Builders of model helicopters, 1/12 cars and small robots need a mini digital coreless servo: a drive that turns its shaft to the angle commanded by a radio receiver and holds it there. It must replace servos in existing frames, so the mounting, horn and plug are fixed. On a helicopter every gram counts, and loose play makes the rotor wander. Users often jam a linkage by mistake, and a short jam must not burn the servo out.

The servo drops into a frame opening that has a notch for the cable at one end. Users fit their own horn, usually with a 10 mm arm. The servo is used in dry conditions and carries vibration through rubber grommets in its mounting holes.

| Need | Target or limit |
|---|---|
| Yearly volume | 50,000 |
| Stall torque at 6 V | 0.78 N m |
| Torque held continuously | 0.26 N m |
| Speed at 6 V | 667 °/s |
| Commanded travel | ±90° |
| Free play at the shaft | 1° at most |
| Supply | 4.8 to 8.4 V |
| Signal | pulses centred on 1520 µs, up to 330 Hz |
| Plug | three-way, 2.54 mm pitch, 3 A at most |
| Frame opening | 35.5 × 15.5 mm, cable notch 8 × 4 mm |
| Mounting holes | four, 4.1 mm, at 41.4 × 7.4 mm |
| Room | 52 mm long; 23 mm below the frame's face, 15 mm above it |
| Horn fitting | 25-tooth spline, 5.9 mm; M3 screw |
| Mass with lead | 32 g at most |
| Surroundings | up to 40 °C |
| Works cost | €12 |

# The design

**1. What a jammed horn does to the servo**

The stall torque on a 10 mm arm is 0.78 / 0.010 = 78 N sideways at the shaft tip. The drive can exceed that. The plug allows 3 A, so I cut the motor current at 2.9 A. The chosen motor gives 7.2 mN m at 3.15 A, so the cut comes at 6.6 mN m. Through a 201:1 train at 66% efficiency that is 0.88 N m, or 88 N at the horn. I use these higher figures for the output loads.

**2. Four reductions on three axes**

The motor is 13 mm across and 12 mm long. On 6 V, less the losses in lead, bridge and fuse, it stalls at 6.5 mN m and runs at 23,000 rpm.

- Torque: 6.5 mN m × 201 × 0.66 = 0.86 N m.
- Speed: 23,000 × 6 / 201 = 687 °/s.

Three stages would be cheaper. With a final pair of 11:31, the other two would need 8.4:1 each. A 7-tooth pinion then drives a 59-tooth wheel, 17.7 mm across at module 0.3, and the case is only 13.1 mm wide inside. Four stages it is: 7:34, 9:32, 8:33 and 11:31.

One axis per gear in a straight line would put the motor 26.85 mm from the output axis, at X = 39 in a 35 mm case. So the first and third gears share a pin, and the second gear stands over the motor. The axes lie at X = 12.2, 20.6 and 26.75.

**3. Motor below the gears, sensor below the output**

A motor standing the full height of the case could be longer and stronger. It would leave 33 − 13 = 20 mm of length for gears. The output wheel and third gear alone take 6.35 + 8.4 + 5.08 = 19.8 mm, with nothing left for the second gear. The motor therefore stands under the train, with the potentiometer beside it and the board beneath both.

A moulded gear deck locates the motor, the potentiometer and the lower end of each gear. It grips the motor's nose and holds the centre pin, so one moulding sets the first mesh. A tower on the deck carries the second gear's lower bush above the motor pinion, and the second wheel is hollowed like a hat to cover it.

**4. Carrying the horn's side load**

The last mesh pushes with 0.88 / 0.0062 = 142 N along the pitch line, 151 N along the tooth normal. The two output bearings stand 7 mm apart. With horn and mesh loads at their worst angle:

- Lower: (151 + 88) × 5.55 / 7 = 189 N.
- Upper: 151 × 1.45 / 7 + 88 × 12.55 / 7 = 189 N.

Both are ball bearings, 5 × 9 × 2.5 below and 6 × 10 × 2.5 above. The lower one sits inside the output gear, which saves its height. Its recess leaves (10.92 − 9.01) / 2 = 0.96 mm under the tooth roots; a 10 mm bearing would leave about 0.46 mm.

The other gears run on plain surfaces, to save cost. The first two are lightly loaded; the third carries about 142 + 63 = 205 N, as its two meshes push the same way. The first and third gears turn on a hardened 1.485 mm pin, and the second in two brass bushes.

**5. Teeth meant to survive a stall**

Small pinions have positive profile shift against undercutting, with equal negative shift on their wheels to keep the centres. The three steel pinions, the third wheel and the output gear are case-hardened 16MnCr5. The first two wheels are tempered 42CrMo4. The motor pinion, which sees only 6.6 mN m, is brass.

Each of the first three wheels is pressed onto a turned-down length of its pinion's own teeth, so the teeth carry the torque.

**6. Getting heat out of the motor**

Holding 0.26 N m takes 0.26 / (201 × 0.66) = 1.96 mN m, or 0.86 A. In 1.9 Ω that is 1.4 W. An all-plastic case would trap it, so the middle case is aluminium 6063-T6, with a C-shaped cradle round the motor. Silicone fills the 0.075 mm gap.

The section is constant, so the piece is extruded, sawn and finished with a few cuts. Milling it from solid would cost more at 50,000 a year.

**7. Ending travel before the sensor does**

The potentiometer has 210° of track. A 2 mm steel pin in the output gear meets lugs in the top cover at ±95°, leaving 10° of track at each end. The potentiometer's split post springs into a slot in the gear, so the sensor reads the output itself.

**8. Meant to survive a jam without firmware**

A shunt and comparator cut the current at 2.9 A on any supply. A resettable fuse that holds 1.1 A ends a lasting stall, yet lets the 0.86 A holding current pass while it is cool. The motor's tags solder straight into the 0.8 mm board. Three thin wires reach the potentiometer with a loop of slack, so the board can be drawn out. The three-wire lead leaves through a rubber grommet squeezed in a notch across the lowest seam.

**Making the pieces**

- Top cover, gear deck and bottom cover: moulded PA6-GF30. Volume repays the moulds, and bosses, seats and ears come free. Walls are about 1 mm, with draft.
- Output gear: metal injection moulded, because spline, slot and core hole then come in one shot. Only the 31 teeth, the thread, the pin hole and the two bearing seats are machined.
- Wheels and pinions: turned and hobbed. Pinion teeth run right through, so the hob needs no run-out.
- Bushes: turned brass. Centre pin: 100Cr6 wire, cut, hardened and ground. Grommet: moulded TPE. Board: FR4. Label, spacer and pad: die-cut.
- Bought: motor, potentiometer, bearings, stop pin, screws, lead and plug.

**Putting it together**

1. Press the bushes into the deck. Slide the first gear under the tower's roof, then press in the centre pin and the lower bearing.
2. Screw on the potentiometer and press in the motor, whose face has one hole for a locating peg.
3. Wet the cradle with silicone and set the deck on the middle case.
4. Fit grommet, lead and board, and solder the motor tags.
5. Fit the second gear, the output gear, then the third gear, whose wheel overlaps both. Grease them.
6. Add the top cover with its bearing and bushes, then the bottom cover. Four 20 mm screws clamp the whole stack. Stick on the label.

For service, the same four screws free both covers. The second, third and output gears lift out from above; the first stays on the deck, trapped by the pressed-in centre pin and the tower. The motor is glued and soldered, so it is not a service part.

**Check against the brief**

- Volume: met; every process suits 50,000 a year.
- Stall torque: to be tested. 0.86 N m is calculated; 0.78 needs 60% efficiency.
- Continuous torque at 40 °C: to be tested, as a warm fuse holds less current: about 1.1 × 0.8 = 0.88 A at 50 °C. If the board runs hotter, the fuse must be larger.
- Speed: to be tested; the calculated margin is only 3%, unloaded.
- Travel: to be tested with the firmware that commands it; the stops at ±95° leave room for ±90°.
- Free play: to be tested. Nominal sizes give 0.31 + 0.32 + 0.06 + 0.09 = 0.78°.
- Supply: to be tested at 4.8 V under load; motor and plug are rated to 8.4 V.
- Plug: three-way at 2.54 mm, met. Its current is to be tested; the limit is set at 2.9 A.
- Short jam: to be tested; the fuse must trip before the winding overheats. 2.9² × 1.9 = 16 W heats the 1.4 g rotor by about 30 K a second, so the trip time must be worked out first.
- Signal: to be tested; the control firmware is still to be written.
- Frame opening and holes: met in part; the case is 35 × 15 mm in 35.5 × 15.5, the holes are 4.1 mm at 41.4 × 7.4 mm, and the grommet stands out 2.8 mm into the notch. That notch, 8 mm wide, takes in the places of the two screws at its end, 7.4 mm apart, so a plate under the frame must hold them. It isn't in the model; the buyer must say whether existing frames have one.
- Room: met; 47 of 52 mm long, 20.05 of 23 mm below the ears' underside including screw heads, 12.7 of 15 mm above.
- Horn fitting: met; 25 teeth on 5.9 mm, with an M3 thread.
- Mass: to be weighed; 28 g is the aim, but the pieces and the lead add up to roughly 31 g.
- Cost: not costed. Plain bushes, the extrusion and the moulded output gear serve it.

Trade-offs I accept, and points still open:

- There are no seals, so this is a dry-weather servo, and no brake, so it holds only while powered.
- Flank pressure in the third mesh is estimated at 2,000 MPa at 0.78 N m, above the 1,500 MPa or so that case-hardened steel endures for long. Gear life under repeated stalls must be tested, and the teeth widened if it falls short.
- The 189 N on the lower bearing exceeds the static rating of about 170 N that catalogues give for its size. Before release it needs a stronger bearing or a current limit near 2.6 A, which leaves 0.79 N m; either must be tested.
- The third wheel clears the output gear's neck by 8.4 − 5.08 − 3.2 = 0.12 mm, which leaves little for tolerances; their sum must be worked out.
- The first and third pinions are hardened with their bores at size, so first lots need gauging.
- The centre pin bends with an estimated 630 MPa at stall, to be tested with the gears.
- The bridge's switching times must be measured on the first boards.

design.py (build123d, millimetres) builds the pieces and their assembly, and ends with product, the parts list, where each made piece names the folder of its shop programs. Its other words: bodies: what moves as one, the first standing still; joins: how the copies of a body hold; joints: a tree, each at 0 in the pose drawn; stops: copies that meet at the end of a range; couples: gears, screws, belts and cables; cables: drawn only; order: each copy with the way it comes from, and how far; show: about six seconds of the product at work; stands: false if it is held, hung or bolted down; mounted: what a wall, door or bench holds; yearly: how many are made in a year; spec: the ratings, loads, sizes and flows of such a product; drives: what moves each axis; tools: tool points with their payload. Part 1 of 2:

FILE: design.py
"""Mini digital coreless servo, 35 x 15 x 29.2 mm, 8 kg cm, with a four-stage metal gear train.

The case pieces share one frame: X along the case from the cable end, Y across it from the middle, Z from the base
along the output shaft. Round pieces stand on their own axis."""
from math import acos, cos, pi, radians, sin, tan
from typing import NamedTuple

from build123d import *


# ---- Case ----
LENGTH, WIDTH, CORNER_R = 35, 15, 0.8
Z_MIDDLE, Z_DECK, Z_COVER, HEIGHT = 3.9, 14.6, 16.7, 29.2  # the three seams, and the top
WALL, SHOULDER_T, DRAFT = 1.0, 1.1, 0.5
PLAY, END_PLAY = 0.05, 0.2  # a side at lips and keys, and along each shaft
LEAD_IN, COVE_R = 0.2, 0.3  # chamfer of seats, and radius of the mouldings' inside corners
SCREW_INSET = 1.85
SCREW_D, SCREW_PITCH, SCREW_HEAD_D, SCREW_HEAD_H = 1.6, 0.5, 2.6, 1.5
CASE_SCREW_L, POT_SCREW_L = 20, 7
CLEAR_D, PILOT_D, PILOT_DEPTH = 1.8, 1.35, 5.1
CORNER_BOSS = 3.5  # side of the screw bosses, from the outside of the case

# ---- Bottom cover ----
BOTTOM_DRAFT, BOTTOM_EDGE_R = 1.5, 0.2
RELIEF, RELIEF_DEPTH, RELIEF_R = 3.3, 1.25, 1.3
POST, POST_R = 4.0, 2.0  # corner posts over the reliefs
KEY_H, KEY_GAP = 0.7, 3.0  # the keys on the posts locate in the rebates of the middle case

# ---- Middle case ----
RIM, REBATE_DEPTH, REBATE_R = 0.8, 0.8, 1.1
CRADLE_AS_EXTRUDED = 12.7  # bored to size afterwards
THROAT, HORN_Y, PROFILE_R = 1.0, 4.2, 0.3  # slit of a screw channel, open side of the cradle, least radius

# ---- Top cover ----
Z_EAR, Z_PARTING = 19.8, 21.8  # underside and top of the ears
EAR_SPAN, EAR_R, EAR_EDGE_R = 47, 1.0, 0.4
EAR_HOLE_D, EAR_PITCH_X, EAR_PITCH_Y, EAR_SLOT = 4.1, 41.4, 7.4, 2.3  # mini servo pattern, for rubber grommets
COVER_DRAFT, PARTING_STEP = 1, 0.08  # the shoulder stands in from the skirt at the parting line
Z_SHOULDER, SLOPE = 28, 8.7  # height at the cable end, and fall toward the far end
SHOULDER_NEAR_R, SHOULDER_FAR_R, SHOULDER_SIDE_R = 1.4, 0.6, 0.4
Z_HUMP, HUMP_HALF, HUMP_END, HUMP_CORNER_R, HUMP_EDGE_R, HUMP_COVE_R = 28.8, 7.1, 33.1, 4.8, 0.5, 0.3
DISC_D, DISC_EDGE_R, DISC_COVE_R, SHAFT_HOLE_D = 11.6, 0.2, 0.15, 6.2
X_LABEL, RECESS_L, RECESS_W, RECESS_DEPTH, RECESS_R = 23.5, 9.8, 8.8, 0.4, 0.4
LABEL_L, LABEL_W, LABEL_R, LABEL_T = 9.2, 8.2, 0.8, 0.2
COVER_INSET = 0.95  # inside of the wall at the seam, from the outside of the case
BOSS_WALL, BRIDGE_W, RIB_W, SEAT_BLOCK = 0.9, 2.4, 0.6, 7.8
TRACK_D, STOP_LUG_W = 13.3, 2.2  # the stop pin's track, and the lugs that end it

# ---- Gear deck ----
DECK_PLATE, LIP_W, LIP_H, DECK_RIB = 1.7, 0.8, 0.7, 1.6
TOWER_D, TOWER_FOOT_D, ROOF_D, PINION_POCKET_D = 4.9, 6.8, 2.9, 3.3
POT_BOSS_D, POT_BORE_D = 3.2, 3.2
PEG_D, PEG_L, PEG_OFFSET = 1.2, 0.6, 4.5  # enters the one hole in the motor's face, which sets its angle and polarity

# ---- Grommet, lead and plug ----
Z_LEAD, WIRE_D = 4.2, 1.2
FLANGE_W, FLANGE_H, FLANGE_T, GROMMET_R = 5.6, 4.0, 0.9, 0.35
SNOUT_L, SNOUT_ROOT, SNOUT_TIP = 1.9, (5.1, 3.1), (4.7, 2.3)
NOTCH_W, NOTCH_H, NECK_SQUEEZE = 4.8, 2.4, 0.3  # the notch squeezes the grommet's neck a fifth, onto the wires
KEEPER_W, KEEPER_T = 6.2, 0.8  # the grommet's flange inside the case
LUG_W, LUG_R = 3, 0.5  # a lug on that flange centres the board by a notch while it is soldered
PLUG_L, PLUG_W, PLUG_T, PLUG_PITCH, PLUG_KEY = 14, 7.9, 2.6, 2.54, 0.7  # JR-type plug, 0.64 pins at 2.54
CONTACT_L, CONTACT_W, PLUG_NOSE = 9, 1.6, 1


# ---- Gear train ----
class Teeth(NamedTuple):
    """Involute spur teeth. tip_d is the turned blank; thinning comes off each tooth, for backlash."""
    module: float
    count: int
    shift: float
    tip_d: float
    thinning: float
    pressure_angle: float = 20

    @property
    def pitch_d(self):
        return self.module * self.count

    @property
    def root_d(self):
        return self.module * (self.count - 2.5 + 2 * self.shift)


# Four stages, 201:1. On 6 V, less the lead, the bridge and the fuse, the motor runs at 23,000 rpm and stalls at 6.5 mN m:
# 688 deg/s and, at 66% efficiency, 0.86 N m. The rated 0.78 N m needs 60%.
# The steel pinions and the last two wheels are case-hardened; these pinions keep a tip land of 0.4 x module.
MOTOR_PINION, FIRST_WHEEL = Teeth(0.3, 7, 0.6, 2.95, 0.015), Teeth(0.3, 34, -0.6, 10.44, 0.015)
FIRST_PINION, SECOND_WHEEL = Teeth(0.3, 9, 0.5, 3.49, 0.015), Teeth(0.3, 32, -0.5, 9.9, 0.015)
SECOND_PINION, THIRD_WHEEL = Teeth(0.3, 8, 0.55, 3.2, 0.01), Teeth(0.3, 33, -0.55, 10.16, 0.01)
THIRD_PINION, OUTPUT_WHEEL = Teeth(0.4, 11, 0.6, 5.55, 0.01), Teeth(0.4, 31, -0.6, 12.7, 0.01)
SPLINE = Teeth(0.22, 25, 0, 5.9, 0.015, 30)
FIRST_FACE, SECOND_FACE, THIRD_FACE, OUTPUT_FACE = 1.0, 1.2, 2.0, 3.4
FIRST_STUB_D, SECOND_STUB_D, THIRD_STUB_D = 3.0, 2.7, 4.8  # the pinions' teeth are turned down to spline the wheels on
PRESS, BREAK = 0.02, 0.1  # interference, and chamfer of the small turned pieces
LIGHT_PRESS = 0.01  # of the wheels on the two bored pinions, whose bores must stay free on the centre pin
HAT_D, HAT_BORE_D, HAT_TOP = 6.3, 5.3, 2.0  # the second wheel covers the tower
MOTOR_PINION_L = 1.5
RUN_PLAY, SLIP_PLAY = 0.015, 0.01  # on the diameter, where a ground face runs, and where it slips on a bearing
PIN_BORE_D, FOOT_BORE_D = 1.5, 1.45  # on the centre pin: the gears and the cover's bush, and the deck's bush, which grips it
ARBOR_BORE_D, ARBOR_L = 1.2, 1.5  # the second pinion is cut on its own arbor, which runs in a bush at each end
PIN_D, ARBOR_D = PIN_BORE_D - RUN_PLAY, ARBOR_BORE_D - RUN_PLAY
BUSH_D, ARBOR_BUSH_D, BUSH_L, BUSH_PROUD = 3.0, 2.0, 1.6, 0.2
BUSH_PRESS = 0.02  # as turned; a knurl then stands up and bites into the moulding

X_OUTPUT = 12.2
X_CENTRE = X_OUTPUT + (THIRD_PINION.pitch_d + OUTPUT_WHEEL.pitch_d) / 2
X_MOTOR = X_CENTRE + (MOTOR_PINION.pitch_d + FIRST_WHEEL.pitch_d) / 2

# Heights in the gear chamber, from the deck up
GEAR_GAP = 0.3
Z_FLOOR = Z_DECK + DECK_PLATE
Z_LOWER_BUSH = Z_DECK + 0.6
Z_FIRST = Z_LOWER_BUSH + BUSH_L + PLAY
Z_SECOND = Z_FIRST + FIRST_FACE + GEAR_GAP
Z_THIRD = Z_SECOND + SECOND_FACE + GEAR_GAP
Z_OUTPUT_WHEEL = Z_THIRD + PLAY
Z_THIRD_WHEEL = Z_OUTPUT_WHEEL + OUTPUT_FACE + GEAR_GAP
Z_SECOND_PINION = Z_THIRD_WHEEL - GEAR_GAP - HAT_TOP
Z_GEARS_TOP = Z_THIRD_WHEEL + THIRD_FACE
Z_UPPER_BUSH = Z_GEARS_TOP + END_PLAY / 2
Z_BOSSES = Z_UPPER_BUSH + BUSH_PROUD
Z_MOTOR_PINION = Z_FIRST + FIRST_FACE + 0.25 - MOTOR_PINION_L
Z_ROOF = Z_MOTOR_PINION + MOTOR_PINION_L + GEAR_GAP
Z_TOWER_BUSH = Z_SECOND_PINION - END_PLAY / 2 - BUSH_L
Z_TOWER = Z_TOWER_BUSH + BUSH_L - BUSH_PROUD
CENTRE_PIN_L = Z_UPPER_BUSH + BUSH_L - Z_LOWER_BUSH - END_PLAY

# ---- Output gear and its bearings ----
Z_TIP, SPLINE_CHAMFER = 32.5, 0.5
SPLINE_L = 3.6
HORN_THREAD, HORN_PITCH, HORN_THREAD_L, HORN_DRILL_L, HORN_SINK_D = 3, 0.5, 5, 6, 3.5  # M3 for the horn's screw
UPPER_BORE, UPPER_OD, UPPER_W = 6, 10, 2.5  # open MR106 bearing
LOWER_BORE, LOWER_OD, LOWER_W = 5, 9, 2.5  # open MR95 bearing
CRUSH, CRUSH_R, CRUSH_RIBS = 0.045, 0.4, 6  # ribs that still grip where a moulded bearing seat comes out loose
RING_T, RING_RELIEF = 0.4, 0.25  # wall of a bearing's ring, and the room that keeps the other ring free
# Each bearing is pressed into its moulding by the ring that stands still; the gear's ground seats slip on the ring that turns.
RECESS_D, JOURNAL_D = LOWER_OD + SLIP_PLAY, UPPER_BORE - SLIP_PLAY
SKIRT_D, SKIRT_L, NECK_D = 10.4, 1.0, 6.4
SLOT_L, SLOT_W, SLOT_R, SLOT_DEPTH, SLOT_LEAD_IN = 3.2, 1.43, 0.2, 1.3, 0.3  # in line with the stop pin; springs the potentiometer's split post
STOP_PIN_D, STOP_PIN_L, STOP_PIN_SEAT, TRAVEL = 2, 6, 2.85, 95
STOP_HOLE_L = STOP_PIN_SEAT + 0.5  # room under the pin for its length's tolerance and the reamer's lead
Z_OUTPUT = Z_OUTPUT_WHEEL - SKIRT_L
Z_OUTPUT_BOSS = Z_OUTPUT + LOWER_W - 0.1
Z_UPPER_BEARING = HEIGHT - WALL - UPPER_W
Z_STOP_PIN = Z_OUTPUT_WHEEL + OUTPUT_FACE + STOP_PIN_D / 2 + 0.15

# ---- Motor, potentiometer and board ----
MOTOR_D, MOTOR_L, MOTOR_SHAFT_D, MOTOR_NOSE_D, MOTOR_NOSE_L = 13, 12, 1.0, 4, 1.0
MOTOR_EDGE_R, NOSE_PRESS = 0.5, 0.04  # the nose is pressed into the deck until the can's face seats
MOTOR_CUP_D, MOTOR_CUP_BORE_D, MOTOR_AIR_GAP = 11.4, 9.9, 0.2
GLUE_GAP, MOTOR_ROOM = 0.15, 0.3  # on the diameter, in the cradle and in the bottom cover, so that only the deck locates the motor
MOTOR_KNURL_D = 1.08  # bites into the pinion's drilled bore
MOTOR_TAG_D, MOTOR_TAG_L, MOTOR_TAG_PITCH = 0.7, 1.3, 7
SPACER_L, SPACER_W, SPACER_R, SPACER_T = 12, 5, 1, 0.2  # film between the tags, which keeps the can off the board
POT_SIDE, POT_H, POT_PILOT_D, POT_PILOT_L, POT_SHAFT_D, POT_FLATS, POT_SCREW_PITCH = 9, 3.4, 4.2, 0.8, 3, 1.5, 9.4
POT_SLIT_W, POT_SLIT_L = 0.5, 2
POT_TAG_X, POT_TAG_PITCH, POT_TAG_DROP, POT_WIRE_D = -5.0, 2.5, 0.8, 0.6
BOARD_T, BOARD_GAP = 0.8, 0.25
PAD_L, PAD_W, PAD_R, PAD_T, X_PAD = 12, 9, 1, 0.8, 17.5  # foam, squeezed to 0.6
Z_POT_BOSSES = Z_DECK - POT_H + POT_SCREW_L + 0.1
Z_BOARD = Z_DECK - MOTOR_L - SPACER_T - BOARD_T
LEAD_HOLE_D, LEAD_HOLES = 0.8, [(5.4, 1.6 * side) for side in (1, 0, -1)]  # ground, supply, signal
POT_HOLE_D, POT_HOLES = 0.6, [(7 + 1.5 * k, 5) for k in range(3)]  # 3.3 V, wiper, ground
MOTOR_HOLE_D, MOTOR_HOLES = 1.0, [(X_MOTOR, side * MOTOR_TAG_PITCH / 2) for side in (-1, 1)]

SCREWS = [(x, side * (WIDTH / 2 - SCREW_INSET)) for x in (SCREW_INSET, LENGTH - SCREW_INSET) for side in (-1, 1)]
POT_SCREWS = [(X_OUTPUT, side * POT_SCREW_PITCH / 2) for side in (-1, 1)]
ON_BASE = (Align.CENTER, Align.CENTER, Align.MIN)
HANGING = (Align.CENTER, Align.CENTER, Align.MAX)


# ======== Shared sketches ========
def level(z):
    return Plane.XY.offset(z)


def drafted(sketch, height, angle=DRAFT):
    """A level sketch extruded up or down, narrowing as it goes."""
    pull = Vector(0, 0, height).normalized()
    with BuildPart() as prism:
        extrude(sketch, abs(height), dir=pull)
        draft(prism.faces().filter_by(Plane.XY, reverse=True), Plane(sketch.center(), z_dir=pull), angle)
    return prism.part


def pocket(sketch, depth, angle=DRAFT, cove_r=COVE_R):
    """The core of a moulded pocket, rounded where its walls meet its floor."""
    with BuildPart() as core:
        add(drafted(sketch, depth, angle))
        fillet(core.faces().sort_by(Axis.Z)[-1 if depth > 0 else 0].edges(), cove_r)
    return core.part


def case_outline(z, inset=0, radius=CORNER_R):
    with BuildSketch(level(z)) as outline:
        with Locations((LENGTH / 2, 0)):
            RectangleRounded(LENGTH - 2 * inset, WIDTH - 2 * inset, radius)
    return outline.sketch


def corners(side, radius):
    """A square that reaches in from each corner of the case, with its inner corner rounded."""
    with BuildSketch() as squares:
        with Locations((LENGTH / 2, 0)):
            with GridLocations(LENGTH, WIDTH, 2, 2):
                RectangleRounded(2 * side, 2 * side, radius)
    return squares.sketch


def sharp_corners(sketch):
    """The vertices at which an outline has a kink."""
    def kinked(vertex):
        here = Vector(vertex)
        a, b = [e % (0 if (e @ 0 - here).length < 1e-5 else 1) for e in sketch.edges() if min((e @ 0 - here).length, (e @ 1 - here).length) < 1e-5]
        return abs(a.dot(b)) < 0.999
    return sketch.vertices().filter_by(kinked)


def room_outline(z, inset, boss, boss_r):
    """The inside of a case piece, between its four corner bosses."""
    with BuildSketch(level(z)) as room:
        add(case_outline(0, inset))
        add(corners(boss, boss_r), mode=Mode.SUBTRACT)
        fillet(sharp_corners(room.sketch_local), 1.5 * COVE_R)
    return room.sketch


def spigot(sketch, height):
    """Keys or lips that enter the next case piece, with a lead-in."""
    with BuildPart() as keys:
        extrude(sketch, height)
        chamfer(keys.edges().group_by(Axis.Z)[-1 if height > 0 else 0], LEAD_IN)
    return keys.part


def corner_keys(z):
    """Four angles round the screws, which enter a rebate of the middle case."""
    with BuildSketch(level(z)) as keys:
        add(case_outline(0, RIM + PLAY))
        add(corners(POST, POST_R), mode=Mode.INTERSECT)
        add(corners(KEY_GAP, POST_R - POST + KEY_GAP), mode=Mode.SUBTRACT)
    return keys.sketch


def crush_ribs(circle_r, z, length):
    """Upright ribs on a circle about the output shaft."""
    with BuildPart() as ribs:
        with Locations((X_OUTPUT, 0, z)):
            with PolarLocations(circle_r, CRUSH_RIBS, 90):
                Cylinder(CRUSH_R, length, align=ON_BASE)
    return ribs.part


def motor_room(z0, z1):
    """What walls and keys leave free round the motor's can."""
    d = MOTOR_D + MOTOR_ROOM
    return revolved([(0, z0), (d, z0), (d + 2 * abs(z1 - z0) * tan(radians(DRAFT)), z1), (0, z1)], X_MOTOR)


def hump_outline(z, inset=0):
    with BuildSketch(level(z)) as hump:
        with Locations((X_OUTPUT, 0)):
            Circle(HUMP_HALF - inset)
            Rectangle(HUMP_END - inset - X_OUTPUT, 2 * (HUMP_HALF - inset), align=(Align.MIN, Align.CENTER))
        fillet(hump.vertices().group_by(Axis.X)[-1], HUMP_CORNER_R - inset)
    return hump.sketch


def shoulder_plane(below=0):
    return Plane((0, 0, Z_SHOULDER), z_dir=(sin(radians(SLOPE)), 0, cos(radians(SLOPE)))).offset(-below)


def revolved(points, x=0):
    """A round body about an upright axis at x, from the (diameter, z) pairs of its section."""
    with BuildPart() as body:
        with BuildSketch(Plane.XZ):
            with BuildLine():
                Polyline([(x + d / 2, z) for d, z in points], close=True)
            make_face()
        revolve(axis=Axis((x, 0, 0), (0, 0, 1)))
    return body.part


def tooth_gaps(teeth, z=0, thinner=0, deeper=0):
    """The involute gaps that the hob takes from a blank, with round roots; a tooth is left on +X."""
    angle = radians(teeth.pressure_angle)
    base_r, root_r, outer_r = teeth.pitch_d / 2 * cos(angle), teeth.root_d / 2 - deeper, teeth.tip_d / 2 + 0.02
    thickness = teeth.module * (pi / 2 + 2 * teeth.shift * tan(angle)) - teeth.thinning - thinner
    foot_r = root_r + 0.2 * teeth.module
    start_r = max(foot_r, base_r)

    def on_flank(r):
        roll = acos(min(base_r / r, 1))
        half_gap = pi / teeth.count - thickness / teeth.pitch_d - tan(angle) + angle + tan(roll) - roll
        return (r * cos(half_gap), r * sin(half_gap))

    foot, flank = on_flank(foot_r), [on_flank(start_r + (outer_r - start_r) * k / 4) for k in range(5)]
    with BuildSketch() as gap:
        with BuildLine():
            TangentArc((root_r, 0), foot, tangent=(0, 1))
            if start_r > foot_r:
                Line(foot, flank[0])
            Spline(flank)
            Line(flank[-1], (outer_r + 0.1, 0))
            mirror(about=Plane.XZ)
        make_face()
    with BuildSketch(level(z)) as gaps:
        with PolarLocations(0, teeth.count, 180 / teeth.count):
            add(gap.sketch)
    return gaps.sketch


def stub_hole(pinion, stub_d, press):
    """The splined hole of a wheel: its pinion's stub, less the interference."""
    with BuildSketch() as hole:
        Circle((stub_d - press) / 2)
        add(tooth_gaps(pinion, 0, press, press / 2), mode=Mode.SUBTRACT)
    return hole.sketch


# ======== Case ========
def make_bottom_cover():
    with BuildPart() as cover:
        add(drafted(case_outline(Z_MIDDLE), -Z_MIDDLE, BOTTOM_DRAFT))
        for relief in corners(RELIEF, RELIEF_R).faces():
            add(pocket(relief, RELIEF_DEPTH, cove_r=BOTTOM_EDGE_R), mode=Mode.SUBTRACT)
        fillet(cover.faces().sort_by(Axis.Z)[0].edges(), BOTTOM_EDGE_R)
        add(pocket(room_outline(Z_MIDDLE, WALL, POST, POST_R), WALL - Z_MIDDLE, BOTTOM_DRAFT), mode=Mode.SUBTRACT)
        add(spigot(corner_keys(Z_MIDDLE), KEY_H))
        add(motor_room(Z_BOARD + BOARD_T, Z_MIDDLE + KEY_H), mode=Mode.SUBTRACT)
        with Locations((0, 0, Z_LEAD)):
            Box(3 * WALL, NOTCH_W, NOTCH_H, mode=Mode.SUBTRACT)
        with Locations([(x, y, 0) for x, y in SCREWS]):
            Cylinder(CLEAR_D / 2, Z_MIDDLE, align=ON_BASE, mode=Mode.SUBTRACT)
    return cover.part


def case_profile():
    """The extruded section: a room for the potentiometer, a C-shaped motor cradle and four open screw channels."""
    with BuildSketch() as voids:
        add(case_outline(0, WALL))
        add(corners(SCREW_INSET + CLEAR_D / 2 + WALL, 1.5), mode=Mode.SUBTRACT)
        with Locations((X_MOTOR, 0)):
            Circle(MOTOR_D / 2 + WALL, mode=Mode.SUBTRACT)
        with Locations((X_MOTOR - 3, 0)):
            Rectangle(LENGTH, WIDTH, align=(Align.MIN, Align.CENTER), mode=Mode.SUBTRACT)
        with Locations((X_MOTOR, 0)):
            Circle(CRADLE_AS_EXTRUDED / 2)
            Rectangle(LENGTH - WALL - X_MOTOR, 2 * HORN_Y, align=(Align.MIN, Align.CENTER))
        for x, y in SCREWS:
            inward = (45 if x < X_MOTOR else 100) * (1 if y < 0 else -1)
            with Locations((x, y)):
                Circle(CLEAR_D / 2)
                Rectangle(2.4, THROAT, rotation=inward, align=(Align.MIN, Align.CENTER))
        fillet(sharp_corners(voids.sketch), PROFILE_R)
    with BuildSketch() as profile:
        add(case_outline(0))
        add(voids.sketch, mode=Mode.SUBTRACT)
    return profile.sketch


def make_middle_case():
    with BuildPart() as case:
        extrude(level(Z_MIDDLE) * case_profile(), Z_DECK - Z_MIDDLE)
        with Locations((X_MOTOR, 0, Z_MIDDLE)):
            Cylinder((MOTOR_D + GLUE_GAP) / 2, Z_DECK - Z_MIDDLE, align=ON_BASE, mode=Mode.SUBTRACT)
        extrude(case_outline(Z_MIDDLE, RIM, REBATE_R), REBATE_DEPTH, mode=Mode.SUBTRACT)
        extrude(case_outline(Z_DECK, RIM, REBATE_R), -REBATE_DEPTH, mode=Mode.SUBTRACT)
        with Locations((0, 0, Z_LEAD)):
            Box(3 * WALL, NOTCH_W, NOTCH_H, mode=Mode.SUBTRACT)
    return case.part


def make_gear_deck():
    lip_inset = COVER_INSET + PLAY
    with BuildPart() as deck:
        add(drafted(case_outline(Z_DECK), Z_COVER - Z_DECK))
        add(spigot(corner_keys(Z_DECK), -KEY_H))
        add(motor_room(Z_DECK, Z_DECK - KEY_H), mode=Mode.SUBTRACT)
        with BuildSketch(level(Z_DECK), mode=Mode.PRIVATE) as peg:
            with Locations((X_MOTOR + PEG_OFFSET, 0)):
                Circle(PEG_D / 2)
        add(spigot(peg.sketch, -PEG_L))
        with BuildSketch(level(Z_COVER), mode=Mode.PRIVATE) as lips:  # inside the top cover
            add(case_outline(0, lip_inset))
            add(case_outline(0, lip_inset + LIP_W), mode=Mode.SUBTRACT)
            add(corners(CORNER_BOSS + 0.4, 0.1), mode=Mode.SUBTRACT)
        add(spigot(lips.sketch, LIP_H))
        add(pocket(room_outline(Z_COVER, lip_inset + LIP_W, CORNER_BOSS, 1.0), Z_FLOOR - Z_COVER), mode=Mode.SUBTRACT)

        # Boss for the lower bearing, on a pedestal that carries its inner ring; ribs brace it against the potentiometer's bosses.
        with Locations((X_OUTPUT, 0, Z_FLOOR)):
            Cylinder((LOWER_BORE + PRESS) / 2, Z_OUTPUT_BOSS - Z_FLOOR, align=ON_BASE)
        chamfer(deck.faces().sort_by(Axis.Z)[-1].edges(), LEAD_IN)
        add(crush_ribs(LOWER_BORE / 2 + CRUSH - CRUSH_R, Z_OUTPUT, LOWER_W - 3 * LEAD_IN))
        with BuildSketch(level(Z_FLOOR)):
            with Locations((X_OUTPUT, 0)):
                Circle(LOWER_BORE / 2 + RING_T)
            with Locations((X_OUTPUT + LOWER_BORE / 2 + PLAY, 0)):  # a flat lets the first wheel pass on its way under the tower
                Rectangle(WALL, LOWER_BORE, align=(Align.MIN, Align.CENTER), mode=Mode.SUBTRACT)
        extrude(amount=Z_OUTPUT - Z_FLOOR)
        with Locations((X_OUTPUT, 0, Z_FLOOR)):
            Box(DECK_RIB, POT_SCREW_PITCH, Z_POT_BOSSES - Z_FLOOR, align=ON_BASE)
        with Locations([(x, y, Z_FLOOR) for x, y in POT_SCREWS]):
            Cylinder(POT_BOSS_D / 2, Z_POT_BOSSES - Z_FLOOR, align=ON_BASE)

        # Boss for the centre pin's bush
        with Locations((X_CENTRE, 0, Z_FLOOR)):
            Cylinder(BUSH_D / 2 + BOSS_WALL, Z_LOWER_BUSH + BUSH_L - BUSH_PROUD - Z_FLOOR, align=ON_BASE)

        # Tower for the second gear's lower bush, over the motor pinion and open toward the first wheel
        for d, top, room in ((TOWER_D, Z_TOWER, 0.2), (TOWER_FOOT_D, Z_SECOND - GEAR_GAP, 0.3)):
            with BuildSketch(level(Z_FLOOR), mode=Mode.PRIVATE) as tower:
                with Locations((X_MOTOR, 0)):
                    Circle(d / 2)
                with Locations((X_CENTRE, 0)):
                    Circle(FIRST_WHEEL.tip_d / 2 + room, mode=Mode.SUBTRACT)
                with Locations((X_MOTOR, 0)):
                    Circle(ROOF_D / 2 + PLAY)
                fillet(sharp_corners(tower.sketch_local), PROFILE_R)
            add(drafted(tower.sketch, top - Z_FLOOR))
        add(pinion_pocket(), mode=Mode.SUBTRACT)

        for x, d, floor in ((X_CENTRE, BUSH_D, Z_LOWER_BUSH), (X_MOTOR, ARBOR_BUSH_D, Z_TOWER_BUSH)):
            mouth = floor + BUSH_L - BUSH_PROUD
            add(revolved([(0, floor), (d, floor), (d, mouth - BREAK), (d + 2 * BREAK, mouth), (0, mouth)], x), mode=Mode.SUBTRACT)
        add(post_bore(), mode=Mode.SUBTRACT)
        with Locations([(x, y, Z_DECK) for x, y in SCREWS]):
            Cylinder(CLEAR_D / 2, Z_COVER - Z_DECK, align=ON_BASE, mode=Mode.SUBTRACT)
        with Locations([(x, y, Z_DECK) for x, y in POT_SCREWS]):
            Cylinder(PILOT_D / 2, Z_POT_BOSSES - Z_DECK, align=ON_BASE, mode=Mode.SUBTRACT)
            Cone(PILOT_D / 2 + LEAD_IN, PILOT_D / 2, LEAD_IN, align=ON_BASE, mode=Mode.SUBTRACT)
    return deck.part


def pinion_pocket():
    """The deck's seat for the motor's nose, and the pocket for its pinion."""
    seat_d, step = MOTOR_NOSE_D - NOSE_PRESS, Z_DECK + MOTOR_NOSE_L + 0.1
    return revolved([(0, Z_DECK), (seat_d + 2 * LEAD_IN, Z_DECK), (seat_d, Z_DECK + LEAD_IN), (seat_d, step),
                     (PINION_POCKET_D, step), (PINION_POCKET_D - 0.1, Z_ROOF), (0, Z_ROOF)], X_MOTOR)


def post_bore():
    """The deck's bore for the potentiometer's pilot and post."""
    seat_d, step = POT_PILOT_D + PLAY, Z_DECK + POT_PILOT_L + 0.1
    return revolved([(0, Z_DECK), (seat_d + 2 * LEAD_IN, Z_DECK), (seat_d, Z_DECK + LEAD_IN), (seat_d, step),
                     (POT_BORE_D + 0.1, step), (POT_BORE_D, Z_OUTPUT_BOSS), (0, Z_OUTPUT_BOSS)], X_OUTPUT)


def make_top_cover():
    z_label, z_bearing_top = Z_HUMP - RECESS_DEPTH, Z_UPPER_BEARING + UPPER_W
    z_lug = Z_OUTPUT_WHEEL + OUTPUT_FACE + GEAR_GAP
    bushes = ((X_CENTRE, BUSH_D), (X_MOTOR, ARBOR_BUSH_D))
    with BuildPart() as cover:
        # Sloping shoulder
        with BuildSketch(level(Z_PARTING)):
            Rectangle(LENGTH, WIDTH - 2 * PARTING_STEP, align=(Align.MIN, Align.CENTER))
        extrude(amount=HEIGHT - Z_PARTING, taper=COVER_DRAFT)
        split(bisect_by=shoulder_plane(), keep=Keep.BOTTOM)
        fillet(cover.edges().filter_by(Axis.Y).sort_by(Axis.Z)[-1], SHOULDER_NEAR_R)
        fillet(cover.edges().filter_by(Axis.Y).filter_by(lambda e: e.center().X > X_MOTOR).sort_by(Axis.Z)[-1], SHOULDER_FAR_R)
        fillet(cover.edges().filter_by(lambda e: abs(e.center().Y) > WIDTH / 4 and e.center().Z > Z_PARTING + 0.01), SHOULDER_SIDE_R)

        # Hump, with the disc round the shaft and the label's recess
        add(drafted(hump_outline(Z_PARTING), Z_HUMP - Z_PARTING, COVER_DRAFT))
        fillet(cover.edges(Select.NEW).filter_by(lambda e: e.center().Z > Z_PARTING + 0.1), HUMP_COVE_R)
        fillet(cover.faces().sort_by(Axis.Z)[-1].edges(), HUMP_EDGE_R)
        with Locations((X_OUTPUT, 0, Z_HUMP)):
            Cylinder(DISC_D / 2, HEIGHT - Z_HUMP, align=ON_BASE)
        fillet(cover.faces().filter_by(Plane.XY).sort_by(Axis.Z)[-2].inner_wires()[0].edges(), DISC_COVE_R)
        fillet(cover.faces().sort_by(Axis.Z)[-1].edges(), DISC_EDGE_R)
        with BuildSketch(level(z_label)):
            with Locations((X_LABEL, 0)):
                RectangleRounded(RECESS_L, RECESS_W, RECESS_R)
        extrude(amount=RECESS_DEPTH, mode=Mode.SUBTRACT)

        # Skirt and ears, which taper down from the parting line
        with BuildSketch(level(Z_PARTING), mode=Mode.PRIVATE) as ears:
            with Locations((LENGTH / 2, 0)):
                RectangleRounded(EAR_SPAN, WIDTH, EAR_R)
                with GridLocations(EAR_PITCH_X, EAR_PITCH_Y, 2, 2):
                    Circle(EAR_HOLE_D / 2, mode=Mode.SUBTRACT)
                with GridLocations(EAR_SPAN, EAR_PITCH_Y, 2, 2):
                    Rectangle(EAR_SPAN - EAR_PITCH_X, EAR_SLOT, mode=Mode.SUBTRACT)
            fillet(sharp_corners(ears.sketch_local), EAR_EDGE_R)
        add(drafted(ears.sketch, Z_EAR - Z_PARTING))
        add(drafted(case_outline(Z_PARTING), Z_COVER - Z_PARTING))

        # Gear chamber
        with BuildPart(mode=Mode.SUBTRACT) as chamber:
            add(drafted(room_outline(Z_COVER, COVER_INSET, CORNER_BOSS, 1.6), Z_HUMP - Z_COVER))
            split(bisect_by=shoulder_plane(SHOULDER_T), keep=Keep.BOTTOM)
            fillet(chamber.faces().filter_by(shoulder_plane())[0].edges(), COVE_R)
            add(drafted(hump_outline(Z_EAR, WALL), Z_BOSSES - Z_EAR, COVER_DRAFT))
            with BuildSketch(level(Z_BOSSES), mode=Mode.PRIVATE) as pockets:  # what is left stands as bosses for the bearing and the bushes
                add(hump_outline(0, WALL + 0.2))
                with Locations((X_OUTPUT, 0)):
                    Circle(UPPER_OD / 2 + WALL, mode=Mode.SUBTRACT)
                    Rectangle(SEAT_BLOCK, WIDTH, mode=Mode.SUBTRACT)
                    Rectangle(X_CENTRE - X_OUTPUT, BRIDGE_W, align=(Align.MIN, Align.CENTER), mode=Mode.SUBTRACT)
                    Rectangle(X_MOTOR - X_OUTPUT, RIB_W, align=(Align.MIN, Align.CENTER), mode=Mode.SUBTRACT)
                    Rectangle(WIDTH, WIDTH, align=(Align.MAX, Align.CENTER), mode=Mode.SUBTRACT)
                for x, d in bushes:
                    with Locations((x, 0)):
                        Circle(d / 2 + BOSS_WALL, mode=Mode.SUBTRACT)
                fillet(sharp_corners(pockets.sketch_local), PROFILE_R)
            add(drafted(pockets.sketch, z_label - WALL - Z_BOSSES))

        # Two lugs end the stop pin's track.
        with Locations((X_OUTPUT, 0, Z_COVER)):
            Cone(TRACK_D / 2, TRACK_D / 2 - (Z_BOSSES - Z_COVER) * tan(radians(DRAFT)), Z_BOSSES - Z_COVER, align=ON_BASE, mode=Mode.SUBTRACT)
        for side in (-1, 1):
            with BuildSketch(level(z_lug)):
                with Locations(Location((X_OUTPUT, 0), side * (180 - TRAVEL))):
                    with Locations((UPPER_OD / 2 - WALL, -side * (STOP_PIN_D + STOP_LUG_W) / 2)):
                        Rectangle(3 * WALL, STOP_LUG_W, align=(Align.MIN, Align.CENTER))
                add(case_outline(0, WALL / 2), mode=Mode.INTERSECT)
            extrude(amount=Z_BOSSES - z_lug)

        # Seats for the bearing, the bushes and the screws
        entry_d, seat_d, relief_d = UPPER_OD + LEAD_IN, UPPER_OD - PRESS, UPPER_OD - 3 * RING_T
        seat = revolved([(0, z_lug), (entry_d, z_lug), (entry_d, Z_BOSSES), (seat_d, Z_BOSSES + LEAD_IN), (seat_d, z_bearing_top),
                         (relief_d, z_bearing_top), (relief_d, z_bearing_top + 0.15), (SHAFT_HOLE_D, z_bearing_top + 0.15),
                         (SHAFT_HOLE_D, HEIGHT), (0, HEIGHT)], X_OUTPUT)
        add(seat, mode=Mode.SUBTRACT)
        add(crush_ribs(UPPER_OD / 2 - CRUSH + CRUSH_R, Z_UPPER_BEARING + 2 * LEAD_IN, z_bearing_top - Z_UPPER_BEARING - 2 * LEAD_IN))
        for x, d in bushes:
            with Locations((x, 0, Z_BOSSES)):
                Cylinder(d / 2, BUSH_L - BUSH_PROUD, align=ON_BASE, mode=Mode.SUBTRACT)
                Cone(d / 2 + BREAK, d / 2, BREAK, align=ON_BASE, mode=Mode.SUBTRACT)
        with Locations([(x, y, Z_COVER) for x, y in SCREWS]):
            Cylinder(PILOT_D / 2, PILOT_DEPTH, align=ON_BASE, mode=Mode.SUBTRACT)
            Cone(PILOT_D / 2 + LEAD_IN, PILOT_D / 2, LEAD_IN, align=ON_BASE, mode=Mode.SUBTRACT)
        with Locations([(x, y, Z_COVER + PILOT_DEPTH) for x, y in SCREWS if x < X_OUTPUT]):  # the two tall bosses are cored further
            Cone(PILOT_D / 2, PILOT_D / 2 - BREAK, Z_SHOULDER - 1.5 * SHOULDER_T - Z_COVER - PILOT_DEPTH, align=ON_BASE, mode=Mode.SUBTRACT)
    return cover.part


def make_label():
    with BuildPart() as label:
        with BuildSketch():
            RectangleRounded(LABEL_L, LABEL_W, LABEL_R)
        extrude(amount=LABEL_T)
    return label.part


def make_grommet():
    """The lead runs along X; the case's outer face is X = 0."""
    with BuildPart() as grommet:
        Box(FLANGE_T, FLANGE_W, FLANGE_H, align=(Align.MAX, Align.CENTER, Align.CENTER))
        fillet(grommet.edges().filter_by_position(Axis.X, -FLANGE_T, -0.01), GROMMET_R)
        for x, (width, height) in ((FLANGE_T, SNOUT_ROOT), (FLANGE_T + SNOUT_L, SNOUT_TIP)):
            with BuildSketch(Plane.YZ.offset(-x)):
                RectangleRounded(width, height, GROMMET_R + 0.1)
        loft()
        fillet(grommet.faces().sort_by(Axis.X)[0].edges(), GROMMET_R - 0.1)
        Box(WALL + PLAY, NOTCH_W + NECK_SQUEEZE, NOTCH_H + NECK_SQUEEZE, align=(Align.MIN, Align.CENTER, Align.CENTER))
        with BuildSketch(Plane.YZ.offset(WALL + PLAY)):  # this flange also holds the board down
            RectangleRounded(KEEPER_W, 2 * (Z_LEAD - Z_BOARD - BOARD_T), GROMMET_R)
        extrude(amount=KEEPER_T)
        with BuildSketch(level(Z_BOARD + BOARD_T - Z_LEAD), mode=Mode.PRIVATE) as lug:
            with Locations((WALL + PLAY, 0)):
                Rectangle(KEEPER_T, LUG_W, align=(Align.MIN, Align.CENTER))
            fillet(lug.vertices().group_by(Axis.X)[-1], LUG_R)
        add(spigot(lug.sketch, -BOARD_T))
        with BuildSketch(Plane.YZ):
            SlotOverall(3 * WIRE_D, WIRE_D)
        extrude(amount=FLANGE_T + SNOUT_L, both=True, mode=Mode.SUBTRACT)
    return grommet.part


# ======== Gear train ========
def pinion_section(teeth, length, bore_d, stub_d, stub_l):
    """A pinion's blank, stub down."""
    foot = [(stub_d - 2 * BREAK, 0), (stub_d, BREAK), (stub_d, stub_l), (teeth.tip_d, stub_l)]
    return [(bore_d, 0), *foot, (teeth.tip_d, length - BREAK), (teeth.tip_d - 2 * BREAK, length), (bore_d, length)]


def pinion(teeth, length, bore_d, stub_d, stub_l):
    with BuildPart() as gear:
        add(revolved(pinion_section(teeth, length, bore_d, stub_d, stub_l)))
        extrude(tooth_gaps(teeth), length, mode=Mode.SUBTRACT)
    return gear.part


def flat_wheel(teeth, face, on_pinion, stub_d):
    with BuildPart() as gear:
        Cylinder(teeth.tip_d / 2, face, align=ON_BASE)
        extrude(tooth_gaps(teeth), face, mode=Mode.SUBTRACT)
        extrude(stub_hole(on_pinion, stub_d, LIGHT_PRESS), face, mode=Mode.SUBTRACT)
    return gear.part


FIRST_PINION_L = Z_THIRD - PLAY - Z_FIRST
SECOND_PINION_L = Z_GEARS_TOP - Z_SECOND_PINION
THIRD_PINION_L = Z_GEARS_TOP - Z_THIRD
HAT_H = Z_SECOND_PINION + HAT_TOP - Z_SECOND


def make_motor_pinion():
    with BuildPart() as gear:
        Cylinder(MOTOR_PINION.tip_d / 2, MOTOR_PINION_L, align=ON_BASE)
        chamfer(gear.edges().sort_by(Axis.Z)[-1], BREAK)
        extrude(tooth_gaps(MOTOR_PINION), MOTOR_PINION_L, mode=Mode.SUBTRACT)
        Hole(MOTOR_SHAFT_D / 2)
    return gear.part


def make_first_wheel():
    return flat_wheel(FIRST_WHEEL, FIRST_FACE, FIRST_PINION, FIRST_STUB_D)


def make_first_pinion():
    return pinion(FIRST_PINION, FIRST_PINION_L, PIN_BORE_D, FIRST_STUB_D, FIRST_FACE)


def make_second_wheel():
    with BuildPart() as gear:
        Cylinder(SECOND_WHEEL.tip_d / 2, SECOND_FACE, align=ON_BASE)
        Cylinder(HAT_D / 2, HAT_H, align=ON_BASE)
        chamfer(gear.faces().sort_by(Axis.Z)[-1].edges(), LEAD_IN)
        Cylinder(HAT_BORE_D / 2, HAT_H - HAT_TOP, align=ON_BASE, mode=Mode.SUBTRACT)
        extrude(tooth_gaps(SECOND_WHEEL), SECOND_FACE, mode=Mode.SUBTRACT)
        extrude(stub_hole(SECOND_PINION, SECOND_STUB_D, PRESS), HAT_H, mode=Mode.SUBTRACT)
    return gear.part


def make_second_pinion():
    """Solid, with a journal at each end. The stub's foot is z = 0."""
    with BuildPart() as gear:
        add(revolved(pinion_section(SECOND_PINION, SECOND_PINION_L, 0, SECOND_STUB_D, HAT_TOP)))
        extrude(tooth_gaps(SECOND_PINION), SECOND_PINION_L, mode=Mode.SUBTRACT)
        with Locations((0, 0, -ARBOR_L)):
            Cylinder(ARBOR_D / 2, SECOND_PINION_L + 2 * ARBOR_L, align=ON_BASE)
        ends = gear.edges().group_by(Axis.Z)
        chamfer(ends[0] + ends[-1], LEAD_IN)
    return gear.part


def make_third_wheel():
    return flat_wheel(THIRD_WHEEL, THIRD_FACE, THIRD_PINION, THIRD_STUB_D)


def make_third_pinion():
    return pinion(THIRD_PINION, THIRD_PINION_L, PIN_BORE_D, THIRD_STUB_D, THIRD_FACE)


# The output gear's own heights, from the foot of its skirt
OUTPUT_L = Z_TIP - Z_OUTPUT
WHEEL_TOP = SKIRT_L + OUTPUT_FACE
JOURNAL_FOOT = Z_UPPER_BEARING - END_PLAY / 2 - Z_OUTPUT
JOURNAL_TOP = Z_UPPER_BEARING + UPPER_W - Z_OUTPUT
RELIEF_D = LOWER_OD - 2.5 * RING_T
SLOT_FOOT = LOWER_W + RING_RELIEF


def output_blank(stock=0):
    """The output gear as moulded, with its spline, slot and core hole. stock: what is left a side on the two bearing seats."""
    recess_d, journal_d, core_d = RECESS_D - 2 * stock, JOURNAL_D + 2 * stock, HORN_THREAD - HORN_PITCH
    rim_d = OUTPUT_WHEEL.tip_d
    with BuildPart() as blank:
        add(revolved([
            (0, SLOT_FOOT), (RELIEF_D, SLOT_FOOT), (RELIEF_D, LOWER_W), (recess_d, LOWER_W), (recess_d, LEAD_IN + stock), (RECESS_D + 2 * LEAD_IN, 0),
            (SKIRT_D, 0), (SKIRT_D, SKIRT_L), (rim_d, SKIRT_L), (rim_d, WHEEL_TOP - LEAD_IN), (rim_d - 2 * LEAD_IN, WHEEL_TOP),
            (NECK_D, WHEEL_TOP), (NECK_D, JOURNAL_FOOT), (journal_d, JOURNAL_FOOT), (journal_d, JOURNAL_TOP), (SPLINE.tip_d, JOURNAL_TOP + LEAD_IN),
            (SPLINE.tip_d, OUTPUT_L - SPLINE_CHAMFER), (SPLINE.tip_d - 2 * SPLINE_CHAMFER, OUTPUT_L),
            (HORN_SINK_D, OUTPUT_L), (core_d, OUTPUT_L - (HORN_SINK_D - core_d) / 2), (core_d, OUTPUT_L - HORN_DRILL_L),
            (0, OUTPUT_L - HORN_DRILL_L - 0.3 * core_d)]))
        extrude(tooth_gaps(SPLINE, OUTPUT_L - SPLINE_L), SPLINE_L, mode=Mode.SUBTRACT)
        with BuildSketch(level(SLOT_FOOT)):
            RectangleRounded(SLOT_L, SLOT_W, SLOT_R)
        extrude(amount=SLOT_DEPTH, mode=Mode.SUBTRACT)
        chamfer(blank.faces().filter_by(Plane.XY).sort_by_distance((0, RELIEF_D / 3, SLOT_FOOT))[0].inner_wires()[0].edges(), SLOT_LEAD_IN)
    return blank.part


def make_output_gear():
    with BuildPart() as gear:
        add(output_blank())
        extrude(tooth_gaps(OUTPUT_WHEEL, SKIRT_L), OUTPUT_FACE, mode=Mode.SUBTRACT)
        with Locations((0, 0, OUTPUT_L)):
            Hole(HORN_THREAD / 2, HORN_THREAD_L)
        with Locations(Plane((-NECK_D / 2, 0, Z_STOP_PIN - Z_OUTPUT), z_dir=(-1, 0, 0))):
            Hole((STOP_PIN_D - PRESS) / 2, STOP_HOLE_L)
    return gear.part


def plain_bush(outside_d, bore_d):
    """The mouth is up. The knurl is left off"""
    with BuildPart() as bush:
        Cylinder((outside_d + BUSH_PRESS) / 2, BUSH_L, align=ON_BASE)
        chamfer(bush.edges().filter_by(GeomType.CIRCLE), BREAK)
        with Locations((0, 0, BUSH_L)):
            CounterSinkHole(bore_d / 2, bore_d / 2 + BREAK, counter_sink_angle=90)
    return bush.part


def make_pin_bush():
    return plain_bush(BUSH_D, PIN_BORE_D)


def make_foot_bush():
    return plain_bush(BUSH_D, FOOT_BORE_D)


def make_arbor_bush():
    return plain_bush(ARBOR_BUSH_D, ARBOR_BORE_D)


def make_centre_pin():
    with BuildPart() as pin:
        Cylinder(PIN_D / 2, CENTRE_PIN_L, align=ON_BASE)
        chamfer(pin.edges().filter_by(GeomType.CIRCLE), LEAD_IN)
    return pin.part


# ======== Electrics ========
def board_outline():
    with BuildSketch() as outline:
        add(case_outline(0, WALL + BOARD_GAP))
        add(corners(POST + BOARD_GAP, POST_R + BOARD_GAP), mode=Mode.SUBTRACT)
        fillet(sharp_corners(outline.sketch), 0.5)
        RectangleRounded(2 * (WALL + KEEPER_T + 2 * PLAY), LUG_W + 2 * PLAY, LUG_R + PLAY, mode=Mode.SUBTRACT)
    return outline.sketch


def make_control_board():
    with BuildPart() as board:
        extrude(board_outline(), BOARD_T)
        for d, holes in ((LEAD_HOLE_D, LEAD_HOLES), (POT_HOLE_D, POT_HOLES), (MOTOR_HOLE_D, MOTOR_HOLES)):
            with Locations(holes):
                Hole(d / 2)
    return board.part


def make_board_pad():
    with BuildPart() as pad:
        with BuildSketch():
            RectangleRounded(PAD_L, PAD_W, PAD_R)
        extrude(amount=PAD_T)
    return pad.part


def make_motor_spacer():
    with BuildPart() as spacer:
        with BuildSketch():
            RectangleRounded(SPACER_L, SPACER_W, SPACER_R)
        extrude(amount=SPACER_T)
    return spacer.part


# ======== Bought parts ========
def make_motor():
    """Steel can with the magnet on its bearing tube, and the plastic brush cap with two tags. The front face is z = 0."""
    can_bore, magnet_d = MOTOR_CUP_D + 2 * MOTOR_AIR_GAP, MOTOR_CUP_BORE_D - 2 * MOTOR_AIR_GAP
    tube_d, shaft_bore, face_t = MOTOR_NOSE_D, MOTOR_SHAFT_D + 0.04, 0.7
    with BuildPart() as motor:
        Cylinder(MOTOR_D / 2, MOTOR_L, align=HANGING)
        fillet(motor.edges().filter_by(GeomType.CIRCLE), MOTOR_EDGE_R)
        Cylinder(MOTOR_NOSE_D / 2, MOTOR_NOSE_L, align=ON_BASE)
        chamfer(motor.edges().sort_by(Axis.Z)[-1], BREAK)
        add(revolved([(0, MOTOR_NOSE_L), (shaft_bore, MOTOR_NOSE_L), (shaft_bore, -8.3), (magnet_d, -8.3), (magnet_d, -1.3), (tube_d, -1.3),
                      (tube_d, -face_t), (can_bore, -face_t), (can_bore, -10), (2.4, -10), (2.4, -11.3), (0, -11.3)]), mode=Mode.SUBTRACT)
        with Locations((PEG_OFFSET, 0, 0)):
            Hole((PEG_D + PLAY) / 2, face_t)
        with Locations([(0, y, -MOTOR_L) for _, y in MOTOR_HOLES]):
            Cylinder(MOTOR_TAG_D / 2, MOTOR_TAG_L, align=HANGING)
    return motor.part


def make_motor_rotor():
    """Shaft, commutator and self-supporting copper cup."""
    foot = Z_MOTOR_PINION - Z_DECK
    tip, knurl_d = foot + MOTOR_PINION_L, MOTOR_KNURL_D
    with BuildPart() as rotor:
        add(revolved([(0, -11.25), (MOTOR_SHAFT_D, -11.25), (MOTOR_SHAFT_D, -10.9), (2, -10.9), (2, -9.5), (MOTOR_CUP_D, -9.5), (MOTOR_CUP_D, -1.1),
                      (MOTOR_CUP_BORE_D, -1.1), (MOTOR_CUP_BORE_D, -8.7), (MOTOR_SHAFT_D, -8.7), (MOTOR_SHAFT_D, foot), (knurl_d, foot),
                      (knurl_d, tip - BREAK), (knurl_d - 2 * BREAK, tip), (0, tip)]))
    return rotor.part

def make_potentiometer():
    """The mounting face is z = 0."""
    with BuildPart() as pot:
        with BuildSketch():
            RectangleRounded(POT_SIDE, POT_SIDE, 1)
            SlotCenterToCenter(POT_SCREW_PITCH, SCREW_HEAD_D + 0.1, rotation=90)
            with GridLocations(1, POT_SCREW_PITCH, 1, 2):
                Circle(CLEAR_D / 2, mode=Mode.SUBTRACT)
        extrude(amount=-POT_H)
        Cylinder(POT_PILOT_D / 2, POT_PILOT_L, align=ON_BASE)
        with Locations((0, 0, -POT_H + WALL)):
            Cylinder((POT_SHAFT_D + PLAY) / 2, POT_H + POT_PILOT_L, align=ON_BASE, mode=Mode.SUBTRACT)
        with Locations([(POT_TAG_X, k * POT_TAG_PITCH, -POT_H + WALL) for k in (-1, 0, 1)]):  # solder tags, bent down
            Box(0.3, 0.9, WALL + POT_TAG_DROP, align=HANGING)
            Box(WALL, 0.9, 0.3, align=(Align.MIN, Align.CENTER, Align.MAX))
    return pot.part


def make_potentiometer_post():
    """The flatted end is split, and springs into the output gear's slot with a few newtons."""
    foot, flats = -POT_H + WALL + PLAY, Z_OUTPUT + LOWER_W - Z_DECK
    tip = Z_OUTPUT + SLOT_FOOT + SLOT_DEPTH - 0.2 - Z_DECK
    with BuildPart() as post:
        with Locations((0, 0, foot)):
            Cylinder(POT_SHAFT_D / 2, flats - foot, align=ON_BASE)
        with BuildSketch(level(flats)):
            Circle(POT_SHAFT_D / 2)
            Rectangle(POT_SHAFT_D + 1, POT_FLATS, mode=Mode.INTERSECT)
        extrude(amount=tip - flats)
        chamfer(post.faces().sort_by(Axis.Z)[-1].edges(), LEAD_IN)
        with Locations((0, 0, tip)):
            Box(POT_SHAFT_D + 1, POT_SLIT_W, POT_SLIT_L, align=HANGING, mode=Mode.SUBTRACT)
    return post.part


def inner_ring(bore, width):
    with BuildPart() as ring:
        Cylinder(bore / 2 + RING_T, width, align=ON_BASE)
        Hole(bore / 2)
        chamfer(ring.edges().filter_by(GeomType.CIRCLE).group_by(SortBy.RADIUS)[0], BREAK)
    return ring.part


def outer_ring(bore, outside, width):
    gap_d, land_d = bore + 2 * RING_T + 2 * PLAY, outside - 2 * RING_T
    with BuildPart() as ring:
        add(revolved([(gap_d, 0.15), (land_d, 0.15), (land_d, 0), (outside, 0), (outside, width), (land_d, width),
                      (land_d, width - 0.15), (gap_d, width - 0.15)]))
        chamfer(ring.edges().filter_by(GeomType.CIRCLE).group_by(SortBy.RADIUS)[-1], BREAK)
    return ring.part


def make_upper_bearing_inner():
    return inner_ring(UPPER_BORE, UPPER_W)


def make_upper_bearing_outer():
    return outer_ring(UPPER_BORE, UPPER_OD, UPPER_W)


def make_lower_bearing_inner():
    return inner_ring(LOWER_BORE, LOWER_W)


def make_lower_bearing_outer():
    return outer_ring(LOWER_BORE, LOWER_OD, LOWER_W)


def make_stop_pin():
    with BuildPart() as pin:
        Cylinder(STOP_PIN_D / 2, STOP_PIN_L, align=ON_BASE)
        chamfer(pin.edges().filter_by(GeomType.CIRCLE), LEAD_IN)
    return pin.part


def pan_screw(length):
    """Thread-forming, with a cross recess. The head bears on z = 0."""
    with BuildPart() as screw:
        Cylinder(SCREW_HEAD_D / 2, SCREW_HEAD_H, align=ON_BASE)
        fillet(screw.edges().sort_by(Axis.Z)[-1], 0.6)
        with BuildSketch(Plane.XZ, Plane.YZ):
            Polygon((-0.3, 0.5), (0.3, 0.5), (0.85, SCREW_HEAD_H), (-0.85, SCREW_HEAD_H), align=None)
        extrude(amount=0.2, both=True, mode=Mode.SUBTRACT)
        Cylinder(SCREW_D / 2, length, align=HANGING)
        chamfer(screw.edges().sort_by(Axis.Z)[0], 0.3)
    return screw.part


def make_case_screw():
    return pan_screw(CASE_SCREW_L)


def make_potentiometer_screw():
    return pan_screw(POT_SCREW_L)


def make_plug():
    """The wires enter at x = 0; two bevelled edges key it."""
    with BuildPart() as plug:
        Box(PLUG_L, PLUG_W, PLUG_T, align=(Align.MIN, Align.CENTER, Align.CENTER))
        chamfer(plug.edges().filter_by(Axis.X).group_by(Axis.Z)[0], PLUG_KEY)
        with GridLocations(1, PLUG_PITCH, 1, 3):
            Box(PLUG_L - PLUG_NOSE, CONTACT_W, CONTACT_W, align=(Align.MIN, Align.CENTER, Align.CENTER), mode=Mode.SUBTRACT)
            Box(PLUG_L, 0.9, 0.9, align=(Align.MIN, Align.CENTER, Align.CENTER), mode=Mode.SUBTRACT)
            with Locations((PLUG_L - 5, 0, PLUG_T / 2)):  # latch windows
                Box(3, CONTACT_W - 0.3, PLUG_T - CONTACT_W, mode=Mode.SUBTRACT)
    return plug.part


def make_plug_contact():
    with BuildPart() as contact:
        Box(CONTACT_L, CONTACT_W, CONTACT_W, align=(Align.MIN, Align.CENTER, Align.CENTER))
        with Locations((CONTACT_L, 0, 0)):
            Box(6, 0.64, 0.64, align=(Align.MAX, Align.CENTER, Align.CENTER), mode=Mode.SUBTRACT)
    return contact.part


# ======== Places ========
CASE = Plane((0, 0, WIDTH / 2), x_dir=(0, 1, 0), z_dir=(1, 0, 0)).location
UP, DOWN = [1, 0, 0], [-1, 0, 0]  # along the output shaft
FLIP = Rot(180, 0, 0)
FIRST_TURN, SECOND_TURN = Rot(0, 0, 180), Rot(0, 0, 180 / SECOND_PINION.count)  # each tooth faces a gap


def at(x, y, z):
    return CASE * Pos(x, y, z)


def point(x, y, z):
    return [round(v, 3) for v in at(x, y, z).position]


def way(x, y, z):
    return [z, x, y]


ON_EDGE, FOLD_R, FOLD_LEFT, FOLD_RIGHT, Y_PLUG, X_PLUG = 1.5 * WIRE_D, 4.8, -56, -24, -7, -27
FOLDS = [(FOLD_LEFT, -1, 5), (FOLD_RIGHT, 1, 3), (FOLD_LEFT, -1, 1)]
LEAD_PATH = [((Z_LEAD, -FLANGE_T - SNOUT_L, WIDTH / 2), (0, -1, 0), 0),
             ((3.2, -7.4, 6.7), (-0.4, -0.9, -0.15), 0),
             ((0.2, -12.6, 6.4), (-0.5, -0.85, -0.1), 0),
             ((FOLD_RIGHT, Y_PLUG - 6 * FOLD_R, ON_EDGE), (-1, 0, 0), 0),
             *[((x + side * FOLD_R * cos(radians(a)), Y_PLUG - FOLD_R * (k - sin(radians(a))), ON_EDGE), (-side * sin(radians(a)), cos(radians(a)), 0), 0)
               for x, side, k in FOLDS for a in (-90, 0, 90)],
             ((X_PLUG - 19, Y_PLUG, ON_EDGE), (1, 0, 0), 45),
             ((X_PLUG - 9, Y_PLUG, PLUG_T / 2), (1, 0, 0), 90)]
PLUG = Pos(X_PLUG, Y_PLUG, PLUG_T / 2)
CONTACT_X = PLUG_L - PLUG_NOSE - CONTACT_L
LOOP_R, LOOP_PITCH, Y_LOOP, Z_LOOP = 3.5, 0.8, -1, 8  # of the potentiometer's wires


def lead_wire(side, hole, colour):
    """From its hole in the board, through the grommet, to its contact in the plug."""
    inside = [["case", point(*hole, Z_BOARD + BOARD_T + 0.3), way(-0.7, 0, 0.7)],
              ["case", point(WALL + KEEPER_T, side * WIRE_D, Z_LEAD), way(-1, 0, 0)]]
    outside = [["case", [x, y + side * WIRE_D * sin(radians(twist)), z + side * WIRE_D * cos(radians(twist))], list(heading)]
               for (x, y, z), heading, twist in LEAD_PATH]
    plug = [["case", list((PLUG * Pos(x, side * PLUG_PITCH, 0)).position), [1, 0, 0]] for x in (0, CONTACT_X)]
    return {"d": WIRE_D, "finish": f"{colour} plastic", "through": inside + outside + plug}


def potentiometer_wire(side, hole, colour):
    """From its tag to the board, with three quarters of a turn of slack so that the board can be drawn out."""
    tag = point(X_OUTPUT + POT_TAG_X, side * POT_TAG_PITCH, Z_DECK - POT_H - POT_TAG_DROP)
    r, turns = LOOP_R + side * LOOP_PITCH, [radians(90 - 90 * k) for k in range(4)]
    loop = [["case", point(X_OUTPUT + r * cos(a), Y_LOOP + r * sin(a), Z_LOOP - k * LOOP_PITCH), way(round(sin(a)), -round(cos(a)), -0.15)]
            for k, a in enumerate(turns)]
    return {"d": POT_WIRE_D, "finish": f"{colour} plastic", "through": [["case", tag, DOWN], *loop, ["case", point(*hole, Z_BOARD + BOARD_T), DOWN]]}
